Hi, I'd like you to take on a set of two small XY gantries for college automation workshops. They teach axis control by having the two machines tap keys and push-button panels, first one at a time, then sharing a job. The pair stands one behind the other with the heads facing, on a bench top of 1300 x 750 mm. A teacher has to be able to lift one machine alone, so keep each under 8 kg. We expect to sell about 50 sets a year. It's a middle-priced product: colleges compare offers, but they keep these for years.

Each head should reach an area of 320 x 250 mm, travel at 200 mm/s and land within 1 mm of where it's told. It taps straight down on panels lying on the bench, anything from a thin sheet up to 20 mm thick, with at least 2.5 N and at least 5 mm of movement. Taps last up to 0.15 s, one every two seconds at most. Each carriage should also take a small tool of up to 0.5 kg, for the later lessons.

They run indoors on 240 V single phase, inside a fenced cell the colleges already have. The control cabinet is a separate job, so your side ends at plugs and bare wires. Students will run these things into each other and into the work, so a blocked axis mustn't push harder than 150 N, and running into the end of travel mustn't break anything. The technicians have hand tools and a few plain machines. They should be able to swap a motor or a head without taking the rest apart.

The designer's answer:

**What the lessons ask of the machine**

1. *Loads.* I estimate 2.4 kg for the beam with its drive and 0.9 kg for carriage and head. With the 0.5 kg tool, 3.8 kg moves. A smooth 250 ms ramp to 200 mm/s peaks at 1.6 m/s², so the force is 3.8 x 1.6 = 6 N. Normal motion is light; jams and end stops decide the sizes. I set the drives to stop a blocked axis at 100 N.

**An open rectangle over the work**

2. *Layout.* The panel lies still on the bench and a beam crosses above it. A moving table would need room for twice its travel and would have to carry the panel. An arm held at one side only would leave its free end unsupported.

3. *Frame.* Each frame is 620 x 470 mm, of 20 x 20 aluminium slot profile on 100 mm legs. It uses 2.5 m of profile, about 1.2 kg. Steel tube 20 x 20 x 2 would weigh 2.8 kg, need welding and flattening, and have no slots for fixing blocks and switches. Both frames are alike; only the beam is mirrored, which makes the heads face.

**Driving a beam without blocking the opening**

4. *Screws.* A 4 mm lead gives 200 mm/s at 3000 rpm, the rated speed of a 50 W servo. A belt on a 20 mm pulley would run at 191 rpm and want a reducer of about 16:1. The motor's 0.16 N m gives 0.16 x 2000π/4 x 0.9 = 226 N, and its 0.32 N m peak gives 452 N.

5. *One Y screw, near the right side.* In the middle it would cut through the space that the head's rod sweeps. Two screws would need a second motor or a belt to keep them in step. The price is yaw: 100 N at the farthest head acts 437 mm from the screw, which makes 44 N m.

6. *Y guides.* A size 9 profile rail on the right carries two short blocks 30 mm apart, good for 2.55 kN x 30 mm = 76 N m. On the left, a 10 mm shaft carries weight only. Its ball bushing floats 0.5 mm to each side, so the guides can't bind. A second profile rail would need the two sides set closely parallel.

7. *Thrust into the frame.* The Y thrust acts 35 mm above the slot line: 452 N x 35 mm = 16 N m. The thrust block is bolted to the long member, and a 45 mm arm is bolted along the rail's side member, so the corner joint isn't left to carry that moment. Two angular contact bearings take the thrust; the far bearing floats.

**A slender beam, and ramps that suit it**

8. *Beam.* It is a 620 x 45 x 10 mm bar of 6061-T6 on edge. Under carriage and tool it sags 0.01 mm (14 N x 578³/48EI). Sideways it is a cantilever from the driven end: 3 x 69,000 x 3750/477³ = 7 N/mm. At 1.6 m/s² the 1.4 kg of head and tool bends it 0.3 mm. A 15 mm bar would be 3.4 times as stiff and 0.38 kg heavier. I keep 10 mm and use the 250 ms ramps.

9. *X axis.* One rail with one long block lies against the lower flank of a milled bed. Two dowels each put the motor mount and both screw blocks in line with it.

**Tapping down to the bench**

10. *Head.* The lessons need one short stroke, so a 22 mm tubular solenoid does it. A third screw axis would load the beam, and a cylinder would need air. The solenoid gives 5 N over 6 mm. The return spring, squeezed by 13 mm at 0.17 N/mm, takes 2.2 N of that at the stroke's end and the plunger's weight adds 0.5 N, which leaves 3.3 N.

11. *Rod.* The head hangs 65 mm in front of the beam, and its rod runs down through the frame inside a 12 mm tube with a bronze bush. A 100 N knock at the raised tip puts 100 x 133.5/108 mm³ = 124 MPa on the tube, against a yield of 276. Feet that screw out by 20 mm suit the machine to the panel.

**Stops that have to survive students**

12. *Ends of travel.* Limit switches open 4 mm before the buffers on X and 2.3 mm before on Y. Polyurethane buffers follow. The Y switches have little overtravel, so sprung trip screws add 2 mm. At the X stop the front machine's head passes the Y motor mount by 4.5 mm, as the mount is only 59 mm wide. A full-speed runaway squeezes a buffer by an estimated 2.6 mm, so a 63 mm mount, with a gap of 2.5 mm, could be touched. On Y the riser reaches 44 mm in front of the beam, which stops the guide tube 15 mm from the frame. A runaway takes 2.6 mm of that in the buffer and an estimated 2 x 200 x √(3.8/7000) = 9.3 mm in swing, with all the moving mass reckoned at a far head and the beam already swinging. A reach of 34 mm would leave the tube 5 mm, and it could strike the frame.

**Leads**

13. Motor leads end in plugs, and the head's two wires end bare. The far X switch's leads lie in a groove in the beam's back, the far Y switch's in a frame slot. Each machine has one socket on the beam and one on the frame for its switches. Pairs of M3 threads on beam and carriage take cable chains or clamps.

**Making 50 sets a year**

- Profile: sawn; side members and legs have their ends squared and their cores tapped.
- Blocks, beams, saddles, carriage and head body: milled from 6061-T6. No piece is needed often enough to pay for a die. Bearing seats are open to one side, so each is bored in one set-up.
- Bearing caps (S355) and head lids (5052-H32): flat, so laser cut.
- Rod guides, push rods, plunger caps, spacers and clear coupling guards: turned.
- Guide shafts: cut from hardened ground shafting, with a flat and a cross hole milled at each end.
- Return springs: coiled from spring wire. The heads' small circuit boards are FR4.
- Bought: servos, couplings, ball screws, bearings, rails, bushings, solenoids, switches, brackets, feet, buffers, slot nuts and screws. The motors are ordered with 16 mm shafts, because only 30 mm lies between flange and bearing block.

**Assembly and service**

1. Slide the slot nuts and legs into the long members, join the side members, square the frame and add brackets.
2. Fit the Y rail, riser, end blocks, posts and buffers, then the idle shaft with its bushing.
3. Set both saddles on their dowels.
4. Build each screw drive on the bench. Lower the Y drive into the frame, slide it against the side member, bolt it and fit its motor.
5. Build the beam with rail, carriage and X drive, and set it on the saddles. Tighten the driven side first, then the idle side, then the Y nut housing.
6. Fit the coupling guard and the X motor, then the head from below the carriage.
7. Fit the switches, set the Y trip screws, test the earth and jog slowly.

A motor comes off with four screws and one coupling set screw, reached through a hole in its mount. The head comes off with two screws from above, once its wires are free.

**Check against the brief**

- Area 320 x 250: met, 366 x 279 mm between switch points.
- 200 mm/s: met, at the motor's rated speed.
- Within 1 mm: to be tested. I estimate a swing of about 0.5 mm at the far end.
- Tap of 2.5 N and 5 mm: met, 3.3 N at the end of a 6 mm stroke.
- 0.15 s every 2 s: met, 7.5% duty of the 10% allowed.
- Panels from a thin sheet to 20 mm: met at 20 mm, with the feet screwed out by 19 mm. A sheet under 1 mm is touched only at the very end of the stroke, so that is to be tested, after the rod's length is worked out with the tolerances from foot to tip.
- 0.5 kg tool: met, on four M4 threads under the X nut housing.
- Blocked axis below 150 N: set to 100 N in the drives, to be tested. That limits the steady push; the knock at full speed, with the spin of motor and screw in it, has yet to be worked out.
- End of travel: to be tested. I estimate 1160 N on a Y buffer in a full-speed runaway. The head then keeps 4.5 - 2.6 = 1.9 mm to the Y motor mount, and its tube 15 - 2.6 - 9.3 = 3.1 mm to the frame. The thrust bearings and the posts' grip have yet to be calculated for that load.
- Bench 1300 x 750: met, 1164 x 656 mm with the frames 148 mm apart.
- Under 8 kg: met by estimate, about 6 kg each.
- 240 V single phase: met, about 250 W for the set by estimate.
- Motor and head swaps: met.
- 50 sets a year: met, without dies or moulds.
- Middle price: not costed. Quotes and machining times are needed before it's offered.
- Kept for years: not shown. The lives of solenoid, screws and guides are still to be reckoned.
- Sharing a job: met, with a panel under each head. The heads stop 148 - 2 x 6 = 136 mm apart, so they can't collide.

Weak spots, all still open:

- The beam is the softest link. A far head blocked at 100 N bends it about 14 mm. If the landing test fails, it must be 15 mm thick.
- A 100 N knock on the lowered tip puts 100 x 17.5/6.05 mm³ = 289 MPa on the push rod, which may bend it, as annealed 303 yields at about 240. It must be of a stronger steel.
- Braking from the Y switch takes an estimated 2.2 of the 2.3 mm before the buffer. That is too close: the trip screws must stand further out, by up to 1 mm.
- The riser's screws enter the rail blocks by only 2.5 mm, and the grip of the M3 rail screws keeps the beam square, so they are class 12.9. Whether it holds the 44 N m of a blocked far head needs a sum before release.
- Screws and pinch points are open, so the machines depend on the fence. Hands go in there to change panels, so the control cabinet must cut the drives' power whenever the cell's gate opens. That need is still missed, and the model has no gate switch. Whether the colleges' gates have one, and who wires it, must be agreed for the cabinet before the set can be released.

design.py (build123d, millimetres) builds the pieces and their assembly, and ends with product, the parts list, where each made piece names the folder of its shop programs. Its other words: bodies: what moves as one, the first standing still; joins: how the copies of a body hold; joints: a tree, each at 0 in the pose drawn; stops: copies that meet at the end of a range; couples: gears, screws, belts and cables; followers: pushed along until they touch; springs: their two ends; cables: drawn only; order: each copy with the way it comes from, and how far; show: about six seconds of the product at work; carries: the load of its use; yearly: how many are made in a year; spec: the ratings, loads, sizes and flows of such a product; drives: what moves each axis; tools: tool points with their payload. Part 1 of 3:

FILE: design.py
"""A set of two XY gantries on open frames of slot profile. Their beams are mirror images, so the heads face each other."""
import math
from collections import defaultdict

from build123d import *


# In a gantry, x and y count from the middle of the frame and z from its top. "Out" counts from the beam's face toward the head.

# The two gantries: place on the floor, the way the head points along y, where beam face and carriage stand
FLOOR_X, FLOOR_Y = 9, 309
REAR_POSE, FRONT_POSE = (-1, 38, 13), (1, 0, -33)

# Screw holes, by thread
PITCH = {3: 0.5, 4: 0.7, 5: 0.8}
CLEARANCE = {3: 3.4, 4: 4.5, 5: 5.5}
COUNTERBORE = {3: 6, 4: 8, 5: 10}
HEAD_SINK = {3: 3, 4: 4.4, 5: 5.2}
THREAD_DEPTH = {3: 7.5, 4: 9.5, 5: 13}
LEAD_IN = 0.5
DOWEL_D, DOWEL_L, DOWEL_TIGHT, DOWEL_PILOT = 3, 8, 2.98, 2.8  # ISO 2338: half is pressed into one piece, half slips into the other
DOWEL_DEPTH = DOWEL_L / 2 + 0.5
DOWEL_SLOT_W, DOWEL_FLOAT = 3.03, 0.5  # one dowel of each pair floats along their line, in an oblong hole

# Frame: 20 x 20 profile, slot 6
FRAME_L, FRAME_W, LEG_L = 620, 470, 100
PROFILE, PROFILE_R, CORE_D = 20, 1.5, 4.2
SLOT_MOUTH, SLOT_LIP, SLOT_W, SLOT_SIDE, SLOT_DEPTH, SLOT_FLOOR = 6.2, 1.8, 11, 3.3, 6.1, 5.4
KEY_HOLE_D = 4.5  # lets a hex key reach the screws in the cores of legs and side members
FOOT_D, FOOT_H, FOOT_STUD, FOOT_NUT_T = 16, 3, 30, 2.5  # levelling feet: they screw out by 20, to suit the height of the work
TONGUE_W, TONGUE_H, TONGUE_RELIEF = 6, 1, 14  # keys a block into the slot
T_NUT_TOP, T_NUT_BOTTOM, T_NUT_L = {3: -1.2, 4: -1.2, 5: -0.5}, -5.5, 12
T_NUT_BALL_D, T_NUT_BALL_AT = 2.4, 4.3  # a sprung ball keeps each nut where it is put
BRACKET_WALL = 2.5
LARGE_BRACKET, SMALL_BRACKET = (28, 20, 18), (20, 17, 12)  # leg, width, hole from the corner
FRAME_TOP = FOOT_H + FOOT_NUT_T + LEG_L + PROFILE
INNER_Y = FRAME_W / 2 - PROFILE
LEG_X, LEG_Y = (FRAME_L - PROFILE) / 2, (FRAME_W - PROFILE) / 2
IDLE_X, RAIL_X = -LEG_X, 278

# MGN9 miniature guides: one long H block on X, two short C blocks on Y
RAIL_W, RAIL_H, RAIL_PITCH, RAIL_END, RAIL_SEAT = 9, 6.5, 20, 7.5, 3
Y_RAIL_HOLES, X_RAIL_HOLES = 18, 21
RUNNER_W, RUNNER_H, RUNNER_ACROSS, RUNNER_THREAD = 20, 10, 15, 3
LONG_RUNNER, SHORT_RUNNER = (39.9, 29.9, 16), (28.9, 18.9, 10)  # length, steel body, holes along the rail
RUNNER_SHOULDER, RUNNER_PLAY = 3, 0.05  # riser and carriage are located by the sides of their blocks
Y_RUNNERS_APART = 30  # the pair takes the beam's yaw: 2.55 kN each, 76 N m together

# Idle guide: 10 mm shaft and long LM10LUU ball bushing
SHAFT_D, SHAFT_Z, SHAFT_L = 10, 16, 2 * INNER_Y - 1
SHAFT_FLAT_L, SHAFT_FLAT_Z = 11, 3.5
END_BLOCK_W, END_BLOCK_L, SHAFT_BLOCK_H, END_BLOCK_H, END_BLOCK_SEAT = 16, 12, 28, 20, 14.5
END_BLOCK_Y = INNER_Y - END_BLOCK_L / 2
BUSH_D, BUSH_L, BUSH_GROOVE = 19, 55, (9, 20.7, 22)  # groove: radius and flanks
BUSH_FLOAT = 0.5  # to each side, in an oblong bore: the bushing carries weight only, so the two Y guides cannot bind
CIRCLIP_BORE, CIRCLIP_D, CIRCLIP_T, CIRCLIP_GROOVE = 20, 21, 1, 1.1  # DIN 472, 20 x 1

# Beam and saddles
BEAM_T, BEAM_H, BEAM_Z = 10, 45, 35
BEAM_TOP = BEAM_Z + BEAM_H
BEAM_CORNER = 0.5  # broken, like its edges
SADDLE_W, SADDLE_FOOT, SADDLE_OUT, UPRIGHT_T = 42, 6, 44, 8  # the riser reaches out far enough to stop a swinging rod guide short of the frame
SADDLE_Z, SADDLE_BACK = BEAM_Z - SADDLE_FOOT, -BEAM_T - UPRIGHT_T
GUIDE_OUT, SADDLE_HOLES = 16, (28, 21)
SADDLE_DOWELS = [(e * SADDLE_HOLES[0] / 2, -BEAM_T / 2) for e in (-1, 1)]  # under the beam
Y_RUNNERS_OUT = [(SADDLE_BACK + SADDLE_OUT + e * Y_RUNNERS_APART) / 2 for e in (-1, 1)]
UPRIGHT_HOLES, UPRIGHT_HOLE_Z = 24, 58
BEAM_X0, BEAM_X1 = IDLE_X - SADDLE_W / 2, RAIL_X + SADDLE_W / 2
RISER_W, RISER_H, RISER_SEAT = 40, SADDLE_Z - RUNNER_H, 5.5
BUSH_HOUSING_L, BUSH_HOUSING_H, BUSH_HOUSING_BEVEL = 62, 2 * (SADDLE_Z - SHAFT_Z), 8  # underside
RAIL_BED, RAIL_BED_W, RAIL_BED_L = 1, 9.5, 428  # a groove in the beam's face; the X rail lies against its lower flank
NUT_RELIEF_R = 13  # the beam's underside clears the Y ball nut
CHAIN_HOLES, CHAIN_X, CHAIN_Z, CHAIN_THREAD = 16, (-190, 8), 49, 6  # pairs of M3 on beam and carriage for the installer's cable chains or clamps
CABLE_WAY_W, CABLE_WAY_DEPTH, CABLE_WAY_Z, CABLE_WAY_X = 4, 3, 40, (-215, 205)
STRIP_W, STRIP_T, STRIP_L = 4.5, 1.4, 360  # keeps the leads in the cable way

# 40 mm flange servo motor: pilot 30, four holes on a 46 mm circle
MOTOR_W, MOTOR_L, MOTOR_FLANGE, MOTOR_CAP_L, MOTOR_CAP_TOP = 40, 66, 6, 28, 42  # 50 W frame
PILOT_D, PILOT_H, MOTOR_HOLES = 30, 3, 32.5
FLANGE_HOLE_D, MOTOR_FLUTE, DRIVER_HOLE_D = 3.5, 7, 6  # plain holes; screws and driver pass along the flutes and through the cap
MOTOR_SHAFT_D, MOTOR_SHAFT_L, FLAT = 8, 16, 0.5
LEAD_D, LEAD_APART, LEAD_UP, GROMMET_L = 5, 8, 30, 2
MOTOR_CAP_Z = MOTOR_CAP_L - MOTOR_L
STATOR_D, ROTOR_D, MOTOR_WALL_Z, ENCODER_D, CODE_DISC_D, CODE_DISC_Z = 34, 18, -31, 30, 24, -54

# Screw drives; lengths count from the motor flange
BALL_SCREW_D, SCREW_LEAD = 10, 4
COUPLING_D, COUPLING_AT, COUPLING_L, SET_SCREW_IN, SET_SCREW_L = 20, 4.5, 20, 3.5, 6
STUB_D, STUB_AT, JOURNAL_D, JOURNAL_THREAD = 6, 16.5, 8, (25, 31)
LOCKNUT_T, SPACER_D, SPACER_BORE, SPACER_L = 4, 10.6, 8.1, 3
BEARING_D, THRUST_BEARING_T, END_BEARING_T = 16, 4, 5  # a pair of 718/8 and one 688
BLOCK_AT, BLOCK_T, BLOCK_R = 30, 10, 14
BEARING_PROUD = 0.2  # the pair stands out of its seat, so the cap clamps the outer rings
BEARING_SEAT, SHOULDER_D = 2 * THRUST_BEARING_T - BEARING_PROUD, 13.5
SPAN_AT = BLOCK_AT + BLOCK_T
SCREW_AT = SPAN_AT + BEARING_PROUD
END_FLOAT = 1
CAP_W, CAP_T, CAP_R, CAP_HOLES, CAP_THREAD = 26, 3, 4, 18, 6.5
NUT_D, NUT_L, NUT_FLANGE_D, NUT_FLANGE_W, NUT_FLANGE_T, NUT_HOLES = 24, 28, 41, 26, 5, 32  # miniature 1004 ball nut
BUFFER_D, BUFFER_H, BUFFER_STUD = 8, 8, 6  # gives 1 mm under the peak thrust, 2.6 if that drives the axis in at full speed
GUARD_D, GUARD_BORE, GUARD_L, GUARD_HOLE_D = 29.8, 26, 26.5, 5  # clear sleeve round the X coupling

# Y axis
Y_SCREW_X, Y_SCREW_Z = 238, 25
Y_SPAN = 2 * (INNER_Y - BLOCK_T)
Y_MOUNT_W, Y_MOUNT_H, Y_MOUNT_BOLTS, Y_MOUNT_SEAT, Y_ACCESS_D, Y_ACCESS_AT = 59, 54, 44, 44.5, 8, 10  # narrow, as the front head passes beside it
Y_BLOCK_BASE, Y_BLOCK_BOLTS, Y_BLOCK_BEVEL, Y_BLOCK_FILLET = 23, 28, 4, 8.5
Y_BLOCK_REACH = RAIL_X - PROFILE / 2 - Y_SCREW_X  # both blocks are keyed into the rail's side member, which sets the screw parallel to the rail
ARM_T, ARM_L, ARM_SCREWS = 7, 45, (21, 39)  # leads the thrust and its moment into that member, past the frame's corner
SPIGOT_D, SPIGOT_H, SPIGOT_BORE = PILOT_D - 0.02, 2, 20  # centres the motor mount on the thrust bearings
SPIGOT_SCREWS = [(-8, -19), (8, -19)]
Y_HOUSING_W, Y_HOUSING_T, Y_HOUSING_BELOW, Y_HOUSING_TOP, Y_HOUSING_R = 28, 22, 22, 76, 12  # its thickness carries the trip screw forward to the switch
Y_HOUSING_SCREWS, Y_HOUSING_SCREW_Z = 16, 43
POST_W, POST_L, POST_H, POST_TOP_W, POST_TOP_T, POST_SEAT, POST_HOLE_Y, POST_FILLET = 20, 22, 43, 36, 18, 34.5, 5.5, 6.5
POST_Y = INNER_Y - END_BLOCK_L - POST_L / 2
Y_BUFFER_X = 8  # from the rail toward the screw, at the screw's height
Y_FORWARD, Y_BACKWARD = (POST_Y - POST_L / 2 - BUFFER_H - end for end in (SADDLE_OUT, -SADDLE_BACK))  # travel of the beam's face from the middle

# X axis
X_SCREW_OUT, X_SCREW_Z, X_MOTOR_X, X_SPAN = 30, 60, -262, 420
X_MIDDLE = X_MOTOR_X + SPAN_AT + X_SPAN / 2
X_MOUNT_T, X_MOUNT_FRONT, X_MOUNT_ABOVE, X_MOUNT_BELOW, X_ACCESS_D, HOOK_PLAY = 15, 27, 26, 24, 6, 0.2
X_BLOCK_H, X_BLOCK_BEVEL = 40, 10
X_FIXINGS, X_DOWELS = 18, 32  # two screws and two dowels put mount and blocks in line with the rail
X_BUFFER_OUT, X_BUFFER_UP = 11, 15
X_SEATS = [X_MOTOR_X + X_MOUNT_T / 2, *[X_MIDDLE + e * (X_SPAN + BLOCK_T) / 2 for e in (-1, 1)]]  # middles of the mount and the two blocks

# Carriage
PLATE_W, PLATE_T, PLATE_Z, PLATE_BACK, PLATE_SINK, HEAD_OUT, NOTCH_D = 62, 7, 82, -23, 4, 65, 23
FLUTES_APART, FLUTE_W, FLUTE_DEPTH, FLUTE_OUT = 36, 4, 0.5, (-13, 48)  # two shallow flutes along its top
WEB_W, WEB_T, WEB_H, WEB_SEAT, WEB_OUT = 30, 6, 34, 2.5, RUNNER_H - RAIL_BED
STRIKER_W, STRIKER_T, STRIKER_H = 42, 9, 18
X_HOUSING_L, X_HOUSING_W, X_HOUSING_BELOW, X_HOUSING_BEVEL, X_HOUSING_THREAD = 26, 28, 28, 1, 8.1
X_HOUSING_SCREWS = [(9, 7), (-9, -7)]
TOOL_HOLES = 18  # four M4 and two dowel holes under the nut housing take the payload, up to 60 x 40 and 130 deep; it stays inside the frame
X_HALF_TRAVEL = (X_SPAN - WEB_W) / 2 - BUFFER_H

# Head: a black body in one piece, whose back reaches under the carriage
HEAD_W, HEAD_BACK, HEAD_SEAM = 58, 15, 0.5
HEAD_SCREWS = [(-19.5, -7), (19.5, -7)]
HEAD_DOWELS = [(-12.5, -10.5), (12.5, -10.5)]
HEAD_H, HEAD_SIDE, HEAD_NECK, HEAD_NOSE, NOSE_W, HEAD_R, NECK_R, LID_T = 73, 21, 33, 47, 31, 1, 9, 2
HEAD_Z = PLATE_Z + PLATE_T - LID_T - HEAD_H
CHAMBER_OUT, CHAMBER_W, CHAMBER_L, CHAMBER_R = 28, 24, 28, 7
WIRE_D, WIRE_HOLE_D, WIRE_Z, WIRE_OUT = 1.4, 4.5, 63, 17
WIRE_APART, WIRE_BUSH_D, WIRE_BUSH_L = 1.6, 5, 8
COIL_LEAD_Z, LEAD_SLOT_W, LEAD_SLOT_Z = 63, 6, 59  # the coil's leads drop into a slot between bore and chamber
BOARD_W, BOARD_L, BOARD_T, BOARD_R, BOARD_HOLE, SOCKET_Y = 23, 27, 1.6, 6.5, 3.2, 7
SOCKET_PITCH = 2  # JST PH: two poles for the supply, the outer ones of three for the coil
PILLAR_L, PILLAR_STUD = 40, 7
CHAMBER_FLOOR = HEAD_H - PILLAR_L - BOARD_T
HOLLOW_H = 24  # under the chamber, to save weight

# 22 mm tubular push solenoid; heights count from the underside of its case
CASE_D, CASE_Z, CASE_L, CASE_BORE, CASE_END, CASE_HOLE = 22, 29, 42, 19, 4, 10.5
SEAT_D, SEAT_T, POLE_TOP, POLE_CONE_D = 20, 4, 16, 9
COIL_BORE, SLUG_D, SLUG_TIP_D, SLUG_AT, SLUG_L = 10, 9.9, 5, 20.5, 34.5
STROKE = 6
ROD_BORE, ROD_D, ROD_STUD, ROD_RELIEF = 4, 3.95, 7, (2.3, 1.5)
ROD_GROOVE_D, ROD_GROOVE_W = 3.2, 0.65  # DIN 6799 size 3.2
DAMPER_D, STOP_WASHER_D, DAMPER_T = 8, 21, 1  # a rubber washer ends the stroke each way
KNOB_D, KNOB_T, KNOB_SKIRT, KNOB_BORE, KNOB_BEVEL = 20, 3, 6, 14, 1.5
SPRING_D, SPRING_WIRE, SPRING_COILS, SPRING_FREE, SPRING_L = 13, 0.6, 4, 19, KNOB_SKIRT + STROKE  # it stands on the stop washer and holds it down
TIP_D, TIP_L, TIP_BORE, TIP_GRIP = 7, 10, 3.5, 7
ROD_L = FRAME_TOP + CASE_Z + SLUG_AT - STROKE - (TIP_L - TIP_GRIP)  # with the feet screwed home, the stroke ends on the table

# Rod guide: a tube from under the solenoid down to the tip, with a bronze bush at its end
ROD_GUIDE_D, ROD_GUIDE_BORE, ROD_GUIDE_L, ROD_GUIDE_BEVEL = 12, 7, 137, 0.3
GUIDE_SEAT_D, GUIDE_SPIGOT_D, GUIDE_SPIGOT_L, CLIP_ROOM_D, CLIP_ROOM_L = 11, 10.96, 16, 9, 9
ROD_BUSH_D, ROD_BUSH_L, ROD_BUSH_TIGHT = 8, 8, 0.04  # ISO 2795, 4 x 8 x 8
HEAD_SET_SCREWS, HEAD_SET_SCREW_L = [(CASE_D, CASE_Z + CASE_L - CASE_END / 2), (GUIDE_SPIGOT_D, HEAD_Z + 4)], 10  # what each bears on, and its height

# Y limit switches: Z-15 basic switch with a roller lever
LEVER_SWITCH_L, LEVER_SWITCH_T, LEVER_SWITCH_SIDES, LEVER_SWITCH_HOLES = 49.2, 17.5, (-9, 15), 25.4
LEVER_PIVOT, ROLLER_AT, ROLLER_D = (21, 17.5), (-30, 32), 9.5
LEVER_SWING, BUTTON_X, BUTTON_D = 11.6, 2, 3
TERMINALS_X, TERMINALS_T = (-6, 10), 3
TRIPS_AT, TRIP_AHEAD = 30.2, 2.3  # from the holes to the roller as it trips, and from there to the buffer; it can go 4
TRIP_X, TRIP_Z, TRIP_NUT_T = RAIL_X - 31, POST_H + LEVER_SWITCH_T / 2, 2.5  # screws that meet the rollers
TRIP_L, TRIP_PIN_D, TRIP_GIVE = 12, 2.4, 2  # their sprung pins work the lever, and give way once it is at its end
TRIP_SLOT_W, TRIP_SLOT_DEPTH = 0.8, 1  # across both ends, as the two screws stand back to back in one hole

# X limit switches: plunger switch with a clear terminal cover
PLUNGER_SWITCH_L, PLUNGER_SWITCH_T, PLUNGER_SWITCH_H, PLUNGER_SWITCH_HOLES, PLUNGER_SWITCH_SEAT = 40, 18, 22, 20, 14
PLUNGER_SWITCH_X, PLUNGER_SWITCH_Z = 244, BEAM_TOP - PLUNGER_SWITCH_H / 2
PLUNGER_OUT, PLUNGER_TRAVEL = 21, 8

# Earth studs and the sockets of the switches: on the back of the beam, and under the rail's side member
BEAM_EARTH_X, BEAM_EARTH_Z, FRAME_EARTH_Y, EARTH_LEAD_D = -273, 52.5, 194, 2
WASHER_D, WASHER_BORE, WASHER_T, LOCK_WASHER_T, LUG_T, LUG_L = 10, 5.3, 1, 0.6, 0.8, 12
BEAM_SOCKET_X, BEAM_SOCKET_Z, FRAME_SOCKET_Y = -243, 39, 170
PLUG_L, PLUG_PITCH, PLUG_WALL = 16, 4.2, 0.7
EAR_HOLES, EAR_AT, EAR_W, EAR_T = 22, 7, 10, 2.5
SOCKET_UP = PLUG_PITCH + PLUG_WALL

# How the loose leads lie: power lead, then encoder lead. Y motor (x, y, z), X motor (x, out, z), head wires (x, out, z) on the carriage.
# The front Y motor's leads drop behind its mount and lie on the frame, below the head's sweep.
Y_LEADS = {"rear": ([(224, 265, 55), (201, 256, 47), (183, 250, 24), (174, 248, -8), (172, 248, -32)],
                    [(230, 260, 54), (207, 250, 45), (193, 246, 20), (190, 246, -8), (190, 246, -28)]),
           "front": ([(229, 270, 54), (215, 262, 46), (204, 258, 28), (197, 253, 11), (180, 244, 4), (151, 234, 3), (131, 237, 2),
                      (121, 244, -9), (128, 250, -23), (145, 251, -30), (153, 251, -31)],
                     [(237, 266, 56), (219, 255, 53), (205, 251, 38), (201, 245, 16), (188, 237, 4), (165, 229, 3), (141, 225, 3), (119, 230, 4),
                      (109, 243, 1), (115, 255, -9), (130, 262, -16), (137, 265, -17)])}
X_LEADS = {"rear": ([(-262, 42, 93), (-226, 61, 98), (-203, 86, 105), (-199, 108, 109), (-211, 123, 110), (-217, 125, 110)],
                    [(-262, 31, 93), (-224, 46, 97), (-198, 72, 98), (-189, 97, 98), (-196, 120, 94), (-208, 132, 89), (-214, 135, 86)]),
           "front": ([(-258, 19, 93), (-217, -3, 97), (-195, -21, 94), (-192, -32, 75), (-205, -35, 57), (-222, -39, 49)],
                     [(-257, 25, 93), (-214, 3, 98), (-190, -11, 103), (-183, -15, 103)])}
HEAD_WIRES = {"rear": ([(46, 80, 66), (59, 70, 78), (54, 64, 86), (46, 75, 80), (49, 87, 66), (73, 108, 56), (98, 135, 50)],
                       [(46, 83, 64), (61, 73, 75), (55, 63, 89), (42, 66, 81), (34, 74, 60), (31, 96, 24), (32, 118, 12)]),
              "front": ([(45, 93, 69), (55, 105, 77), (62, 88, 84), (53, 64, 90), (34, 40, 93)],
                        [(43, 96, 65), (57, 101, 72), (69, 81, 82), (75, 59, 88), (58, 33, 93)])}

X, Y, Z = Vector(1, 0, 0), Vector(0, 1, 0), Vector(0, 0, 1)
ENDS = (-1, 1)
ON_BASE, UNDER_TOP = (Align.CENTER, Align.CENTER, Align.MIN), (Align.CENTER, Align.CENTER, Align.MAX)


# ---------------------------------------------------------------- features

def at(point, z=Z, x=None):
    """A place whose z axis points along z."""
    return Plane(point, x_dir=x, z_dir=z).location


def grid(dx, dy, z=0, y=0):
    return [(i * dx / 2, y + j * dy / 2, z) for i in ENDS for j in ENDS]


def rail_holes(count):
    return [(k - (count - 1) / 2) * RAIL_PITCH for k in range(count)]


def rail_screws(count):
    """Both end holes of a rail take a screw, and every second hole between them."""
    first, *others = rail_holes(count)
    return [first, *others[count % 2::2]]


def block(x, y, z, mode=Mode.ADD):
    """A box between limits; a single number is a width about 0."""
    spans = [v if isinstance(v, tuple) else (-v / 2, v / 2) for v in (x, y, z)]
    with Locations(tuple(sum(v) / 2 for v in spans)):
        Box(*(abs(b - a) for a, b in spans), mode=mode)


def boss(d, z0, z1, mode=Mode.ADD):
    with Locations((0, 0, z0)):
        Cylinder(d / 2, z1 - z0, align=ON_BASE, mode=mode)


def drill(points, normal, d, depth):
    """Holes from points on a face with this outward normal."""
    with Locations(*[at(p, normal) for p in points]):
        Cylinder(d / 2, depth, align=UNDER_TOP, mode=Mode.SUBTRACT)


def tap(points, normal, size, depth=None):
    """Blind threads; the core hole runs three pitches deeper."""
    depth = depth or THREAD_DEPTH[size]
    drill(points, normal, size, depth)
    drill(points, normal, size - PITCH[size], depth + 3 * PITCH[size])


def counterbore(points, normal, size, depth, sink=None):
    drill(points, normal, CLEARANCE[size], depth)
    drill(points, normal, COUNTERBORE[size], sink or HEAD_SINK[size])


def dowel_holes(points, normal, d=DOWEL_D):
    """Reamed for half a dowel; the pilot hole runs deeper."""
    drill(points, normal, d, DOWEL_DEPTH)
    drill(points, normal, DOWEL_PILOT, DOWEL_DEPTH + 1)


def dowel_pair(points, normal):
    """Slips over two dowels, whatever their distance: the oblong hole at the first sets the piece square, and the round one at the second places it."""
    first, second = map(Vector, points)
    dowel_holes([second], normal)
    with BuildSketch(Plane(first, x_dir=second - first, z_dir=normal)) as slot:
        SlotCenterToCenter(2 * DOWEL_FLOAT, DOWEL_SLOT_W)
    extrude(slot.sketch, -DOWEL_DEPTH, mode=Mode.SUBTRACT)


def lead_in(point, normal, d, size=LEAD_IN):
    with Locations(at(point, normal)):
        Cone(d / 2, d / 2 + size, size, align=UNDER_TOP, mode=Mode.SUBTRACT)


def outline(points, plane=Plane.XY):
    with BuildSketch(plane) as sketch:
        with BuildLine():
            Polyline(*points, close=True)
        make_face()
    return sketch.sketch


def symmetric(half):
    return [*half, *[(-x, y) for x, y in reversed(half)]]


def turned(points):
    """Revolves (radius, z) points about z."""
    revolve(outline(points, Plane.XZ), Axis.Z)


def corners(sketch, x, y):
    """The sketch's corners at (x, y) and (-x, y)."""
    return [v for v in sketch.vertices() if abs(abs(v.X) - x) + abs(v.Y - y) < 0.01]


# ---------------------------------------------------------------- frame

def profile_section():
    h = PROFILE / 2
    slot = symmetric([(SLOT_FLOOR / 2, h - SLOT_DEPTH), (SLOT_W / 2, h - SLOT_SIDE), (SLOT_W / 2, h - SLOT_LIP),
                      (SLOT_MOUTH / 2, h - SLOT_LIP), (SLOT_MOUTH / 2, h)])
    with BuildSketch() as section:
        RectangleRounded(PROFILE, PROFILE, PROFILE_R)
        with PolarLocations(0, 4):
            Polygon(*slot, align=None, mode=Mode.SUBTRACT)
        Circle(CORE_D / 2, mode=Mode.SUBTRACT)
    return section.sketch


def make_long_member():
    with BuildPart() as member:
        extrude(Plane.YZ * profile_section(), FRAME_L / 2, both=True)
        drill([(e * LEG_X, 0, PROFILE / 2) for e in ENDS], Z, KEY_HOLE_D, PROFILE)
        drill([(x, PROFILE / 2, 0) for x in (IDLE_X, RAIL_X)], Y, KEY_HOLE_D, PROFILE)
    return member.part


def make_side_member():
    with BuildPart() as member:
        extrude(Plane.XZ * profile_section(), INNER_Y, both=True)
        for e in ENDS:
            drill([(0, e * INNER_Y, 0)], Y * e, 5, THREAD_DEPTH[5])
    return member.part


def make_leg():
    with BuildPart() as leg:
        extrude(profile_section(), LEG_L)
        drill([(0, 0, LEG_L)], Z, 5, THREAD_DEPTH[5])
        drill([(0, 0, 0)], -Z, 5, FOOT_STUD)
    return leg.part


# ---------------------------------------------------------------- Y axis

def make_guide_shaft():
    with BuildPart() as shaft:
        with BuildSketch(Plane.YZ):
            Circle(SHAFT_D / 2)
        extrude(amount=SHAFT_L / 2, both=True)
        chamfer(shaft.edges().filter_by(GeomType.CIRCLE), LEAD_IN)
        for e in ENDS:
            block((e * (SHAFT_L / 2 - SHAFT_FLAT_L), e * SHAFT_L / 2), SHAFT_D, (SHAFT_FLAT_Z, SHAFT_D), Mode.SUBTRACT)
        drill([(e * END_BLOCK_Y, 0, SHAFT_FLAT_Z) for e in ENDS], Z, CLEARANCE[4], SHAFT_D)
    return shaft.part


def make_shaft_block():
    """One screw bears on the shaft's flat and draws shaft and block down onto the profile."""
    with BuildPart() as support:
        block(END_BLOCK_W, END_BLOCK_L, (0, SHAFT_BLOCK_H))
        block(TONGUE_W, END_BLOCK_L, (-TONGUE_H, 0))
        drill([(0, END_BLOCK_L / 2, SHAFT_Z)], Y, SHAFT_D, END_BLOCK_L)
        lead_in((0, END_BLOCK_L / 2, SHAFT_Z), Y, SHAFT_D)
        counterbore([(0, 0, SHAFT_BLOCK_H)], Z, 4, SHAFT_BLOCK_H + TONGUE_H, SHAFT_BLOCK_H - SHAFT_Z)
    return support.part


def make_end_block():
    """Stands hard behind a switch post, and shares its load."""
    with BuildPart() as stop:
        block(END_BLOCK_W, END_BLOCK_L, (0, END_BLOCK_H))
        block(TONGUE_W, END_BLOCK_L, (-TONGUE_H, 0))
        counterbore([(0, 0, END_BLOCK_H)], Z, 4, END_BLOCK_H + TONGUE_H, END_BLOCK_H - END_BLOCK_SEAT)
    return stop.part


def post_outline():
    neck = POST_H - POST_TOP_T
    with BuildSketch(Plane.XZ) as sketch:
        Polygon(*symmetric([(POST_W / 2, -TONGUE_H), (POST_W / 2, neck), (POST_TOP_W / 2, neck), (POST_TOP_W / 2, POST_H)]), align=None)
        fillet(corners(sketch, POST_W / 2, neck), POST_FILLET)
    return sketch.sketch


def make_switch_post():
    """Carries a Y switch and, under it, the buffer. It fits either end of either gantry."""
    with BuildPart() as post:
        extrude(post_outline(), POST_L / 2, both=True)
        for e in ENDS:
            block((e * TONGUE_W / 2, e * POST_W / 2), POST_L, (-TONGUE_H, 0), Mode.SUBTRACT)
        counterbore([(0, 0, POST_H)], Z, 5, POST_H + TONGUE_H, POST_H - POST_SEAT)
        drill([(0, 0, -TONGUE_H)], -Z, TONGUE_RELIEF, TONGUE_H)
        tap([(e * LEVER_SWITCH_HOLES / 2, -POST_HOLE_Y, POST_H) for e in ENDS], Z, 4)
        for k in ENDS:
            tap([(e * Y_BUFFER_X, k * POST_L / 2, Y_SCREW_Z) for e in ENDS], Y * k, 3)
    return post.part


def make_y_motor_mount():
    """z runs along the screw from the motor flange, y is up. One bore takes the motor's pilot, the coupling and the thrust block's spigot."""
    base, top, bolts = -Y_SCREW_Z, Y_MOUNT_H - Y_SCREW_Z, BLOCK_AT - PROFILE / 2
    with BuildPart() as mount:
        block(Y_MOUNT_W, (base, top), (0, BLOCK_AT))
        drill([(0, 0, 0)], -Z, PILOT_D, BLOCK_AT)
        lead_in((0, 0, 0), -Z, PILOT_D)
        lead_in((0, 0, BLOCK_AT), Z, PILOT_D)
        tap(grid(MOTOR_HOLES, MOTOR_HOLES), -Z, 3)
        tap([(x, y, BLOCK_AT) for x, y in SPIGOT_SCREWS], Z, 4)
        counterbore([(e * Y_MOUNT_BOLTS / 2, top, bolts) for e in ENDS], Y, 5, Y_MOUNT_H, Y_MOUNT_H - Y_MOUNT_SEAT)
        drill([(0, top, Y_ACCESS_AT)], Y, Y_ACCESS_D, top)
    return mount.part


def bearing_seat(capped=True):
    """The seat for 8 x 16 bearings, open toward +z, with the threads for the cap."""
    drill([(0, 0, BLOCK_T)], Z, SHOULDER_D, BLOCK_T)
    drill([(0, 0, BLOCK_T)], Z, BEARING_D, BEARING_SEAT)
    lead_in((0, 0, BLOCK_T), Z, BEARING_D)
    if capped:
        tap(grid(CAP_HOLES, CAP_HOLES, BLOCK_T), Z, 3, CAP_THREAD)


Y_SLOT = -Y_SCREW_Z - PROFILE / 2  # the height of the frame's inner slots, from the Y screw


def y_block_outline(side, reach=Y_BLOCK_REACH):
    """side: the way along x in which the base reaches the rail's side member."""
    left, right = sorted((side * reach, -side * Y_BLOCK_BASE))
    top, bottom = -Y_SCREW_Z, -Y_SCREW_Z - PROFILE
    with BuildSketch() as sketch:
        Polygon((left, top), (left, bottom), (right, bottom), (right, top), *symmetric([(BLOCK_R, top), (BLOCK_R, BLOCK_R)]), align=None)
        fillet(corners(sketch, BLOCK_R, top), Y_BLOCK_FILLET)
        chamfer(corners(sketch, BLOCK_R, BLOCK_R), Y_BLOCK_BEVEL)
    return sketch.sketch


def y_block_fixings(side, length):
    """The tongue for the side member's slot, and the holes for the bolts into the long member."""
    block((side * Y_BLOCK_REACH, side * (Y_BLOCK_REACH + TONGUE_H)), (Y_SLOT - TONGUE_W / 2, Y_SLOT + TONGUE_W / 2), (0, length))
    drill([(e * Y_BLOCK_BOLTS / 2, Y_SLOT, BLOCK_T) for e in ENDS], Z, CLEARANCE[5], BLOCK_T)


def make_y_bearing_block():
    """At the far end, where the bearing floats."""
    with BuildPart() as support:
        extrude(y_block_outline(-1), BLOCK_T)
        y_block_fixings(-1, BLOCK_T)
        bearing_seat(capped=False)
    return support.part


def make_y_thrust_block():
    """At the motor end. It is bolted to both members of the corner, and the motor mount sits on its spigot."""
    with BuildPart() as support:
        extrude(y_block_outline(1), -SPIGOT_H)
        boss(SPIGOT_D, -SPIGOT_H, 0, Mode.INTERSECT)
        extrude(y_block_outline(1), BLOCK_T)
        block((Y_BLOCK_REACH - ARM_T, Y_BLOCK_REACH), (Y_SLOT - PROFILE / 2, Y_SLOT + PROFILE / 2), (0, ARM_L))
        y_block_fixings(1, ARM_L)
        bearing_seat()
        drill([(0, 0, -SPIGOT_H)], -Z, SPIGOT_BORE, SPIGOT_H)
        counterbore([(x, y, BLOCK_T) for x, y in SPIGOT_SCREWS], Z, 4, BLOCK_T)
        drill([(Y_BLOCK_REACH + TONGUE_H, Y_SLOT, z) for z in ARM_SCREWS], X, CLEARANCE[4], ARM_T + TONGUE_H)
    return support.part


def nut_seat(length):
    """The bore for the ball nut and the threads for its flange, on the face at z = length."""
    drill([(0, 0, length)], Z, NUT_D, length)
    lead_in((0, 0, length), Z, NUT_D)
    tap([(0, e * NUT_HOLES / 2, length) for e in ENDS], Z, 4)


def y_housing_outline():
    with BuildSketch() as sketch:
        Polygon(*symmetric([(Y_HOUSING_W / 2, -Y_HOUSING_BELOW), (Y_HOUSING_W / 2, Y_HOUSING_TOP - Y_SCREW_Z)]), align=None)
        fillet(corners(sketch, Y_HOUSING_W / 2, -Y_HOUSING_BELOW), Y_HOUSING_R)
    return sketch.sketch


def make_y_nut_housing():
    with BuildPart() as housing:
        extrude(y_housing_outline(), Y_HOUSING_T)
        nut_seat(Y_HOUSING_T)
        tap([(e * Y_HOUSING_SCREWS / 2, Y_HOUSING_SCREW_Z - Y_SCREW_Z, 0) for e in ENDS], -Z, 4)
        drill([(e * (TRIP_X - Y_SCREW_X), TRIP_Z - Y_SCREW_Z, Y_HOUSING_T) for e in ENDS], Z, 5, Y_HOUSING_T)
    return housing.part


def make_bearing_cap():
    """Its four screws are drawn up evenly, to 0.4 N m."""
    with BuildPart() as cap:
        with BuildSketch():
            RectangleRounded(CAP_W, CAP_W, CAP_R)
            Circle(SHOULDER_D / 2, mode=Mode.SUBTRACT)
            with GridLocations(CAP_HOLES, CAP_HOLES, 2, 2):
                Circle(CLEARANCE[3] / 2, mode=Mode.SUBTRACT)
        extrude(amount=CAP_T)
    return cap.part


def make_bearing_spacer():
    with BuildPart() as spacer:
        boss(SPACER_D, 0, SPACER_L)
        boss(SPACER_BORE, 0, SPACER_L, Mode.SUBTRACT)
    return spacer.part


# ---------------------------------------------------------------- beam; y is "out"

RISER_SCREWS = [(x, y) for out in Y_RUNNERS_OUT for x, y, _ in grid(RUNNER_ACROSS, SHORT_RUNNER[2], y=out)]


def make_riser():
    """A channel in its underside takes both rail blocks and holds them in line."""
    half = (RUNNER_W + RUNNER_PLAY) / 2
    channel = symmetric([(half + LEAD_IN, -RUNNER_SHOULDER), (half, LEAD_IN - RUNNER_SHOULDER), (half, 0)])
    with BuildPart() as riser:
        block(RISER_W, (SADDLE_BACK, SADDLE_OUT), (-RUNNER_SHOULDER, RISER_H))
        extrude(outline(channel, Plane.XZ), SADDLE_OUT, both=True, mode=Mode.SUBTRACT)
        counterbore([(x, y, RISER_H) for x, y in RISER_SCREWS], Z, 3, RISER_H, RISER_H - RISER_SEAT)
        tap(grid(*SADDLE_HOLES, RISER_H, GUIDE_OUT), Z, 4)
        dowel_holes([(x, y, RISER_H) for x, y in SADDLE_DOWELS], Z, DOWEL_TIGHT)
    return riser.part


def bush_housing_outline():
    with BuildSketch() as sketch:
        Rectangle(RISER_W, BUSH_HOUSING_H)
        chamfer(corners(sketch, RISER_W / 2, -BUSH_HOUSING_H / 2), BUSH_HOUSING_BEVEL)
    return sketch.sketch


def make_bushing_housing():
    """z runs along the shaft, against "out"; y is up."""
    with BuildPart() as housing:
        extrude(bush_housing_outline(), BUSH_HOUSING_L / 2, both=True)
        with BuildSketch():
            SlotCenterToCenter(2 * BUSH_FLOAT, BUSH_D)
        extrude(amount=BUSH_L / 2, both=True, mode=Mode.SUBTRACT)
        for e in ENDS:
            drill([(0, 0, e * (BUSH_L / 2 + CIRCLIP_GROOVE))], Z * e, CIRCLIP_D, CIRCLIP_GROOVE)
            drill([(0, 0, e * BUSH_HOUSING_L / 2)], Z * e, CIRCLIP_BORE, (BUSH_HOUSING_L - BUSH_L) / 2 - CIRCLIP_GROOVE)
            lead_in((0, 0, e * BUSH_HOUSING_L / 2), Z * e, CIRCLIP_BORE)
        tap([(x, BUSH_HOUSING_H / 2, z) for x, z, _ in grid(*SADDLE_HOLES)], Y, 4)
        dowel_holes([(x, BUSH_HOUSING_H / 2, GUIDE_OUT - out) for x, out in SADDLE_DOWELS], Y, DOWEL_TIGHT)
    return housing.part


def make_saddle():
    with BuildPart() as saddle:
        block(SADDLE_W, (SADDLE_BACK, SADDLE_OUT), (0, SADDLE_FOOT))
        block(SADDLE_W, (SADDLE_BACK, -BEAM_T), (0, SADDLE_FOOT + BEAM_H))
        drill(grid(*SADDLE_HOLES, SADDLE_FOOT, GUIDE_OUT), Z, CLEARANCE[4], SADDLE_FOOT)
        dowel_pair([(x, y, 0) for x, y in SADDLE_DOWELS], -Z)
        drill([(*SADDLE_DOWELS[1], 0)], -Z, DOWEL_PILOT, SADDLE_FOOT)
        counterbore([(e * UPRIGHT_HOLES / 2, SADDLE_BACK, UPRIGHT_HOLE_Z - SADDLE_Z) for e in ENDS], -Y, 5, UPRIGHT_T)
    return saddle.part


SEAT_SCREWS, SEAT_DOWELS = ([(x, X_SCREW_Z + e * apart / 2) for x in X_SEATS for e in ENDS] for apart in (X_FIXINGS, X_DOWELS))
HOUSING_SCREWS = [(Y_SCREW_X + e * Y_HOUSING_SCREWS / 2, Y_HOUSING_SCREW_Z) for e in ENDS]
UPRIGHT_SCREWS = [(x + e * UPRIGHT_HOLES / 2, UPRIGHT_HOLE_Z) for x in (IDLE_X, RAIL_X) for e in ENDS]
SWITCH_SCREWS = [(X_MIDDLE + e * PLUNGER_SWITCH_X + k * PLUNGER_SWITCH_HOLES / 2, PLUNGER_SWITCH_Z) for e in ENDS for k in ENDS]
X_RAIL_SCREWS = [(X_MIDDLE + x, X_SCREW_Z) for x in rail_screws(X_RAIL_HOLES)]
SOCKET_SCREWS = [(BEAM_SOCKET_X + e * EAR_HOLES / 2, BEAM_SOCKET_Z) for e in ENDS]
RAIL_BED_Z = X_SCREW_Z + (RAIL_BED_W - RAIL_W) / 2


def beam_outline():
    with BuildSketch(Plane.XZ) as sketch:
        with Locations((BEAM_X0, 0)):
            Rectangle(BEAM_X1 - BEAM_X0, BEAM_H, align=Align.MIN)
        chamfer(sketch.vertices(), BEAM_CORNER)
        with Locations((Y_SCREW_X, Y_SCREW_Z - BEAM_Z)):
            Circle(NUT_RELIEF_R, mode=Mode.SUBTRACT)
    return sketch.sketch


def make_front_beam():
    def on_back(spots):
        return [(x, -BEAM_T, z - BEAM_Z) for x, z in spots]

    with BuildPart() as beam:
        extrude(beam_outline(), BEAM_T, dir=-Y)
        with BuildSketch(Plane.XZ):
            with Locations((X_MIDDLE, RAIL_BED_Z - BEAM_Z)):
                SlotOverall(RAIL_BED_L, RAIL_BED_W)
        extrude(amount=RAIL_BED, mode=Mode.SUBTRACT)
        with BuildSketch(Plane.XZ.offset(BEAM_T)):
            with Locations((sum(CABLE_WAY_X) / 2, CABLE_WAY_Z - BEAM_Z)):
                SlotCenterToCenter(CABLE_WAY_X[1] - CABLE_WAY_X[0], CABLE_WAY_W)
        extrude(amount=-CABLE_WAY_DEPTH, mode=Mode.SUBTRACT)
        counterbore(on_back(SEAT_SCREWS + HOUSING_SCREWS), -Y, 4, BEAM_T)
        drill(on_back(X_RAIL_SCREWS + SWITCH_SCREWS + SOCKET_SCREWS), -Y, 3, BEAM_T)
        drill(on_back(UPRIGHT_SCREWS + [(BEAM_EARTH_X, BEAM_EARTH_Z), (TRIP_X, TRIP_Z)]), -Y, 5, BEAM_T)
        tap(on_back([(x + e * CHAIN_HOLES / 2, CHAIN_Z) for x in CHAIN_X for e in ENDS]), -Y, 3, CHAIN_THREAD)
        dowel_holes([(x, 0, z - BEAM_Z) for x, z in SEAT_DOWELS], Y, DOWEL_TIGHT)
    return beam.part


def make_rear_beam():
    front = make_front_beam()
    with BuildPart() as beam:
        add(front)
        mirror(about=Plane.XZ, mode=Mode.REPLACE)
    return beam.part


def x_fixings(z):
    """In the foot that stands on the beam's face."""
    tap([(-X_SCREW_OUT, e * X_FIXINGS / 2, z) for e in ENDS], -X, 4)
    dowel_pair([(-X_SCREW_OUT, e * X_DOWELS / 2, z) for e in ENDS], -X)


def make_x_motor_mount():
    """z runs along the screw, x is out, y is up. A hook reaches over the top of the beam."""
    seat = -X_SCREW_OUT
    with BuildPart() as mount:
        block((seat, X_MOUNT_FRONT), (-X_MOUNT_BELOW, X_MOUNT_ABOVE), X_MOUNT_T)
        block((-X_SCREW_OUT - BEAM_T, seat), (BEAM_TOP - X_SCREW_Z + HOOK_PLAY, X_MOUNT_ABOVE), X_MOUNT_T)
        drill([(0, 0, X_MOUNT_T / 2)], Z, PILOT_D, X_MOUNT_T)
        for e in ENDS:
            lead_in((0, 0, e * X_MOUNT_T / 2), Z * e, PILOT_D)
        drill(grid(MOTOR_HOLES, MOTOR_HOLES, X_MOUNT_T / 2), Z, 3, X_MOUNT_T)
        x_fixings(0)
        drill([(X_MOUNT_FRONT, 0, 0)], X, X_ACCESS_D, X_MOUNT_FRONT)
    return mount.part


SET_SCREWS_AT = (COUPLING_AT + SET_SCREW_IN, COUPLING_AT + COUPLING_L - SET_SCREW_IN)


def make_coupling_guard():
    """Lies in the X motor mount's bore, between the motor's pilot and the bearing block. Its holes let a key reach the set screws."""
    with BuildPart() as guard:
        boss(GUARD_D, BLOCK_AT - GUARD_L, BLOCK_AT)
        boss(GUARD_BORE, 0, BLOCK_AT, Mode.SUBTRACT)
        drill([(GUARD_D / 2, 0, z) for z in SET_SCREWS_AT], X, GUARD_HOLE_D, GUARD_D / 2)
    return guard.part


def x_block_outline():
    with BuildSketch() as sketch:
        with Locations((BLOCK_R, 0)):
            Rectangle(X_SCREW_OUT + BLOCK_R, X_BLOCK_H, align=(Align.MAX, Align.CENTER))
        chamfer(sketch.vertices().group_by(Axis.X)[-1], X_BLOCK_BEVEL)
    return sketch.sketch


def make_x_bearing_block():
    with BuildPart() as support:
        extrude(x_block_outline(), BLOCK_T)
        bearing_seat()
        drill([(X_BUFFER_OUT - X_SCREW_OUT, e * X_BUFFER_UP, BLOCK_T) for e in ENDS], Z, 3, BLOCK_T)
        x_fixings(BLOCK_T / 2)
    return support.part


# ---------------------------------------------------------------- carriage and head

PLATE_SCREWS = [*[(x, X_SCREW_OUT + y) for x, y in X_HOUSING_SCREWS], *[(x, HEAD_OUT + y) for x, y in HEAD_SCREWS]]
WEB_SCREWS = [(x, z) for x, z, _ in grid(LONG_RUNNER[2], RUNNER_ACROSS, y=X_SCREW_Z)]
LEDGE_H = PLATE_Z - X_SCREW_Z - RUNNER_W / 2


def make_carriage():
    """A plate over the beam, with a web down to the rail block, a ledge that rests on the block's side, and a striker for the switches."""
    with BuildPart() as carriage:
        block(PLATE_W, (PLATE_BACK, HEAD_OUT), (0, PLATE_T))
        block(WEB_W, (WEB_OUT, WEB_OUT + WEB_T), (-WEB_H, 0))
        block(WEB_W, (WEB_OUT - RUNNER_SHOULDER, WEB_OUT), (-LEDGE_H, 0))
        block(STRIKER_W, (PLATE_BACK, PLATE_BACK + STRIKER_T), (-STRIKER_H, 0))
        with BuildSketch(Plane.XY.offset(PLATE_T)):
            with Locations(*[(e * FLUTES_APART / 2, sum(FLUTE_OUT) / 2) for e in ENDS]):
                SlotCenterToCenter(FLUTE_OUT[1] - FLUTE_OUT[0], FLUTE_W, rotation=90)
        extrude(amount=-FLUTE_DEPTH, mode=Mode.SUBTRACT)
        drill([(0, HEAD_OUT, PLATE_T)], Z, NOTCH_D, PLATE_T)
        counterbore([(x, y, PLATE_T) for x, y in PLATE_SCREWS], Z, 4, PLATE_T, PLATE_SINK)
        counterbore([(x, WEB_OUT + WEB_T, z - PLATE_Z) for x, z in WEB_SCREWS], Y, 3, WEB_T, WEB_T - WEB_SEAT)
        dowel_pair([(x, HEAD_OUT + y, 0) for x, y in HEAD_DOWELS], -Z)
        tap([(e * CHAIN_HOLES / 2, PLATE_BACK + STRIKER_T / 2, -STRIKER_H) for e in ENDS], -Z, 3, CHAIN_THREAD)
    return carriage.part


def x_housing_outline():
    with BuildSketch() as sketch:
        Polygon(*symmetric([(X_HOUSING_W / 2, -X_HOUSING_BELOW), (X_HOUSING_W / 2, PLATE_Z - X_SCREW_Z)]), align=None)
        chamfer(sketch.vertices(), X_HOUSING_BEVEL)
    return sketch.sketch


def make_x_nut_housing():
    """z runs along the screw, y is up. Its underside is the face for the payload."""
    middle = X_HOUSING_L / 2
    with BuildPart() as housing:
        extrude(x_housing_outline(), X_HOUSING_L)
        nut_seat(X_HOUSING_L)
        tap([(across, PLATE_Z - X_SCREW_Z, middle + along) for along, across in X_HOUSING_SCREWS], Y, 4, X_HOUSING_THREAD)
        tap([(x, -X_HOUSING_BELOW, z) for x, z, _ in grid(TOOL_HOLES, TOOL_HOLES, y=middle)], -Y, 4)
        dowel_holes([(e * TOOL_HOLES / 2, -X_HOUSING_BELOW, middle) for e in ENDS], -Y)
    return housing.part


def head_outline(back):
    with BuildSketch() as sketch:
        Polygon(*symmetric([(HEAD_W / 2, back), (HEAD_W / 2, HEAD_SIDE), (NOSE_W / 2, HEAD_NECK), (NOSE_W / 2, HEAD_NOSE)]), align=None)
        fillet(corners(sketch, NOSE_W / 2, HEAD_NECK), NECK_R)
        fillet(corners(sketch, NOSE_W / 2, HEAD_NOSE), HEAD_R)
    return sketch.sketch


def make_head_body():
    """The solenoid drops into its bore and stands on a shoulder, which takes the blows; the seat of the rod guide is reamed in line below."""
    step = PLATE_Z - HEAD_Z
    with BuildPart() as head:
        extrude(head_outline(-HEAD_BACK), HEAD_H)
        drill([(0, 0, HEAD_H)], Z, CASE_D, HEAD_Z + HEAD_H - CASE_Z)
        drill([(0, 0, HEAD_H)], Z, GUIDE_SEAT_D, HEAD_H)
        lead_in((0, 0, HEAD_H), Z, CASE_D)
        lead_in((0, 0, 0), -Z, GUIDE_SEAT_D)
        block(HEAD_W, (-HEAD_BACK, HEAD_SEAM), (step, HEAD_H), Mode.SUBTRACT)
        for floor, depth in ((CHAMBER_FLOOR, HEAD_H), (HOLLOW_H, -HOLLOW_H)):
            with BuildSketch(Plane.XY.offset(floor)):
                with Locations((0, CHAMBER_OUT)):
                    RectangleRounded(CHAMBER_W, CHAMBER_L, CHAMBER_R)
            extrude(amount=depth, mode=Mode.SUBTRACT)
        block(LEAD_SLOT_W, (0, CHAMBER_OUT), (LEAD_SLOT_Z - HEAD_Z, HEAD_H), Mode.SUBTRACT)
        drill([(0, CHAMBER_OUT, 0)], -Z, 3, CHAMBER_FLOOR)
        tap([(x, y, step) for x, y in HEAD_SCREWS], Z, 4)
        dowel_holes([(x, y, step) for x, y in HEAD_DOWELS], Z, DOWEL_TIGHT)
        for d, z in HEAD_SET_SCREWS:
            drill([(HEAD_W / 2, 0, z - HEAD_Z)], X, 4, HEAD_W / 2)
            drill([(HEAD_W / 2, 0, z - HEAD_Z)], X, CLEARANCE[4], (HEAD_W - d) / 2 - HEAD_SET_SCREW_L)
        drill([(HEAD_W / 2, WIRE_OUT, WIRE_Z - HEAD_Z)], X, WIRE_HOLE_D, HEAD_W / 2 - WIRE_HOLE_D)
    return head.part


def make_rod_guide():
    """Its top, at z = 0, stops against the solenoid and leaves room for the rod's clip. The bush at its end takes all side load off the rod."""
    with BuildPart() as guide:
        boss(ROD_GUIDE_D, -ROD_GUIDE_L, -GUIDE_SPIGOT_L)
        boss(GUIDE_SPIGOT_D, -GUIDE_SPIGOT_L, 0)
        chamfer([guide.edges().sort_by(Axis.Z)[k] for k in (0, -1)], ROD_GUIDE_BEVEL)
        drill([(0, 0, 0)], Z, ROD_GUIDE_BORE, ROD_GUIDE_L)
        drill([(0, 0, 0)], Z, CLIP_ROOM_D, CLIP_ROOM_L)
        drill([(0, 0, -ROD_GUIDE_L)], -Z, ROD_BUSH_D, ROD_BUSH_L)
        lead_in((0, 0, -ROD_GUIDE_L), -Z, ROD_BUSH_D, ROD_GUIDE_BEVEL)
    return guide.part

def make_head_lid():
    with BuildPart() as lid:
        extrude(head_outline(HEAD_SEAM), LID_T)
        drill([(0, 0, LID_T)], Z, NOTCH_D, LID_T)
        drill([(0, CHAMBER_OUT, LID_T)], Z, CLEARANCE[3], LID_T)
    return lid.part


def make_coil_board():
    """Two unlike sockets, a resettable fuse and a two-way suppressor diode, so the wires may go either way round"""
    with BuildPart() as board:
        with BuildSketch():
            RectangleRounded(BOARD_W, BOARD_L, BOARD_R)
            Circle(BOARD_HOLE / 2, mode=Mode.SUBTRACT)
        extrude(amount=BOARD_T)
    return board.part


def make_push_rod():
    """The origin is the shoulder that bears on the slug."""
    groove = -SLUG_AT - DAMPER_T
    with BuildPart() as rod:
        boss(ROD_D, -ROD_L, groove - ROD_GROOVE_W)
        boss(ROD_GROOVE_D, groove - ROD_GROOVE_W, groove)
        boss(ROD_D, groove, 0)
        boss(ROD_RELIEF[0], 0, ROD_RELIEF[1])
        boss(3, ROD_RELIEF[1], ROD_STUD)
        chamfer([rod.edges().sort_by(Axis.Z)[k] for k in (0, -1)], LEAD_IN)
    return rod.part


def make_plunger_cap():
    """Seats the spring. Its skirt lands on the stop washer just before the slug would touch the pole."""
    with BuildPart() as cap:
        boss(KNOB_D, -KNOB_SKIRT, KNOB_T)
        chamfer(cap.edges().sort_by(Axis.Z)[-1], KNOB_BEVEL)
        boss(KNOB_BORE, -KNOB_SKIRT, 0, Mode.SUBTRACT)
        boss(CLEARANCE[4], 0, KNOB_T, Mode.SUBTRACT)
    return cap.part


def make_ring(outside, bore, length):
    with BuildPart() as ring:
        boss(outside, 0, length)
        boss(bore, 0, length, Mode.SUBTRACT)
    return ring.part


def make_return_spring():
    return make_ring(SPRING_D, SPRING_D - 2 * SPRING_WIRE, SPRING_L)


# ---------------------------------------------------------------- bought parts

def make_screw(standard, size, length):
    head_d, head_h, key = {("ISO4762", 3): (5.5, 3, 2.5), ("ISO4762", 4): (7, 4, 3), ("ISO4762", 5): (8.5, 5, 4),
                           ("ISO4026", 3): (3, 0, 1.5), ("ISO4026", 4): (4, 0, 2),
                           ("ISO7380", 3): (5.7, 1.65, 2), ("ISO7380", 4): (7.6, 2.2, 2.5), ("ISO7380", 5): (9.5, 2.75, 3)}[standard, size]
    with BuildPart() as screw:
        boss(size, -length, 0)
        chamfer(screw.edges().sort_by(Axis.Z)[0], 0.12 * size)
        if standard == "ISO4762":
            boss(head_d, 0, head_h)
            chamfer(screw.edges().sort_by(Axis.Z)[-1], 0.09 * size)
        elif standard == "ISO7380":
            turned([(0, 0), (head_d / 2, 0), (head_d / 2, 0.15 * head_h), (0.45 * head_d, 0.4 * head_h), (0.2 * head_d, head_h), (0, head_h)])
        with BuildSketch(Plane.XY.offset(head_h)):
            RegularPolygon(key / 2, 6, major_radius=False)
        extrude(amount=-0.55 * (head_h or size), mode=Mode.SUBTRACT)
    return screw.part


def make_dowel():
    with BuildPart() as pin:
        boss(DOWEL_D, 0, DOWEL_L)
        chamfer(pin.edges().filter_by(GeomType.CIRCLE), 0.1 * DOWEL_D)
    return pin.part


def make_trip_screw():
    """The threaded body of a spring plunger; its pin comes out at z = 0. A forked key sets it from that end, and holds it while the nut is locked"""
    with BuildPart() as screw:
        boss(5, -TRIP_L, 0)
        drill([(0, 0, 0)], Z, TRIP_PIN_D + 0.06, 3 * TRIP_GIVE)
        for end in (-TRIP_L, 0):
            block(TRIP_SLOT_W, 5, (end - TRIP_SLOT_DEPTH, end + TRIP_SLOT_DEPTH), Mode.SUBTRACT)
    return screw.part


def make_trip_pin():
    with BuildPart() as pin:
        boss(TRIP_PIN_D, -2 * TRIP_GIVE, TRIP_GIVE)
        chamfer(pin.edges().sort_by(Axis.Z)[-1], 0.2)
    return pin.part


def make_t_nut(size):
    """For slot 6; z = 0 is the face of the profile and y runs along the slot."""
    section = symmetric([(3, T_NUT_BOTTOM), (5, -3.4), (5, -SLOT_LIP), (2.9, -SLOT_LIP), (2.9, T_NUT_TOP[size])])
    with BuildPart() as nut:
        extrude(outline(section, Plane.XZ), T_NUT_L / 2, both=True)
        drill([(0, 0, 0)], Z, size, SLOT_DEPTH)
        with Locations((0, T_NUT_BALL_AT, T_NUT_BALL_D / 2 - SLOT_DEPTH)):
            Sphere(T_NUT_BALL_D / 2)
    return nut.part


def make_corner_bracket(leg, width, hole):
    with BuildPart() as bracket:
        extrude(outline([(0, 0), (leg, 0), (leg, BRACKET_WALL), (BRACKET_WALL, leg), (0, leg)]), width / 2, both=True)
        block((BRACKET_WALL, leg), (BRACKET_WALL, leg), width - 5, Mode.SUBTRACT)
        drill([(hole, BRACKET_WALL, 0)], Y, CLEARANCE[5], BRACKET_WALL)
        drill([(BRACKET_WALL, hole, 0)], X, CLEARANCE[5], BRACKET_WALL)
    return bracket.part


def make_rubber_stud(d, height, size, length):
    with BuildPart() as pad:
        boss(d, 0, height)
        chamfer(pad.edges().sort_by(Axis.Z)[-1], 1)
        boss(size, -length, 0)
    return pad.part


def rail_section(play=0.0):
    w, h = RAIL_W / 2 + play, RAIL_H + play
    return outline(symmetric([(w, 0), (w, 3.6), (w - 0.8, 4.4), (w, 5.2), (w, h - 0.4), (w - 0.4, h)]), Plane.YZ)


def make_rail(holes):
    with BuildPart() as rail:
        extrude(rail_section(), rail_holes(holes)[-1] + RAIL_END, both=True)
        spots = [(x, 0, RAIL_H) for x in rail_holes(holes)]
        drill(spots, Z, 3.5, RAIL_H)
        drill(spots, Z, 6, RAIL_H - RAIL_SEAT)
    return rail.part


def make_rail_block(length, body, holes):
    with BuildPart() as runner:
        block(body, RUNNER_W, (2, RUNNER_H))
        block(length - 2, RUNNER_W - 0.4, (2.2, RUNNER_H - 0.4))  # end caps
        block(length, RUNNER_W - 1.2, (2.2, RUNNER_H - 0.8))  # wipers
        extrude(rail_section(0.04), length, both=True, mode=Mode.SUBTRACT)
        drill(grid(holes, RUNNER_ACROSS, RUNNER_H), Z, 3, RUNNER_THREAD)
    return runner.part


def make_ball_bushing():
    floor, near, far = BUSH_GROOVE
    with BuildPart() as bush:
        turned([(SHAFT_D / 2 + 0.02, -BUSH_L / 2), *[(r, e * z) for e in ENDS for r, z in
                [(BUSH_D / 2, near), (floor, near), (floor, far), (BUSH_D / 2, far), (BUSH_D / 2, BUSH_L / 2)][::e]], (SHAFT_D / 2 + 0.02, BUSH_L / 2)])
    return bush.part


def make_circlip():
    with BuildPart() as clip:
        with BuildSketch():
            Circle(CIRCLIP_D / 2)
            with Locations((0, 0.4)):
                Circle(8.6, mode=Mode.SUBTRACT)
            with Locations((-3.7, 7.1), (3.7, 7.1)):
                Circle(1.8)
                Circle(0.9, mode=Mode.SUBTRACT)
            with Locations((0, 9.5)):
                Rectangle(4, 6, mode=Mode.SUBTRACT)
        extrude(amount=CIRCLIP_T)
    return clip.part


def make_e_clip(groove, outside, thickness):
    with BuildPart() as clip:
        boss(outside, 0, thickness)
        boss(groove, 0, thickness, Mode.SUBTRACT)
        block((0, outside), 0.85 * groove, (0, thickness), Mode.SUBTRACT)
    return clip.part


def make_outer_ring(width):
    """With its balls and recessed seals."""
    with BuildPart() as ring:
        boss(BEARING_D, 0, width)
        boss(SPACER_D + 0.1, 0, width, Mode.SUBTRACT)
        boss(SHOULDER_D, 0, 0.3, Mode.SUBTRACT)
        boss(SHOULDER_D, width - 0.3, width, Mode.SUBTRACT)
    return ring.part


def make_thin_nut(size, flats, height):
    face, corner, bevel = flats / 2 - 0.1, 0.585 * flats, 0.1 * size
    with BuildPart() as nut:
        with BuildSketch():
            RegularPolygon(flats / 2, 6, major_radius=False)
        extrude(amount=height)
        section = [(size / 2, 0), (face, 0), (corner, bevel), (corner, height - bevel), (face, height), (size / 2, height)]
        revolve(outline(section, Plane.XZ), Axis.Z, mode=Mode.INTERSECT)
    return nut.part


def motor_section(z, bevel, top=MOTOR_W / 2):
    """The motor's flange lies at z = 0; the leads leave the tall side of the encoder cap, +y."""
    with BuildSketch(Plane.XY.offset(z)) as section:
        Polygon(*symmetric([(MOTOR_W / 2, -MOTOR_W / 2), (MOTOR_W / 2, top)]), align=None)
        chamfer(section.vertices(), bevel)
    return section.sketch
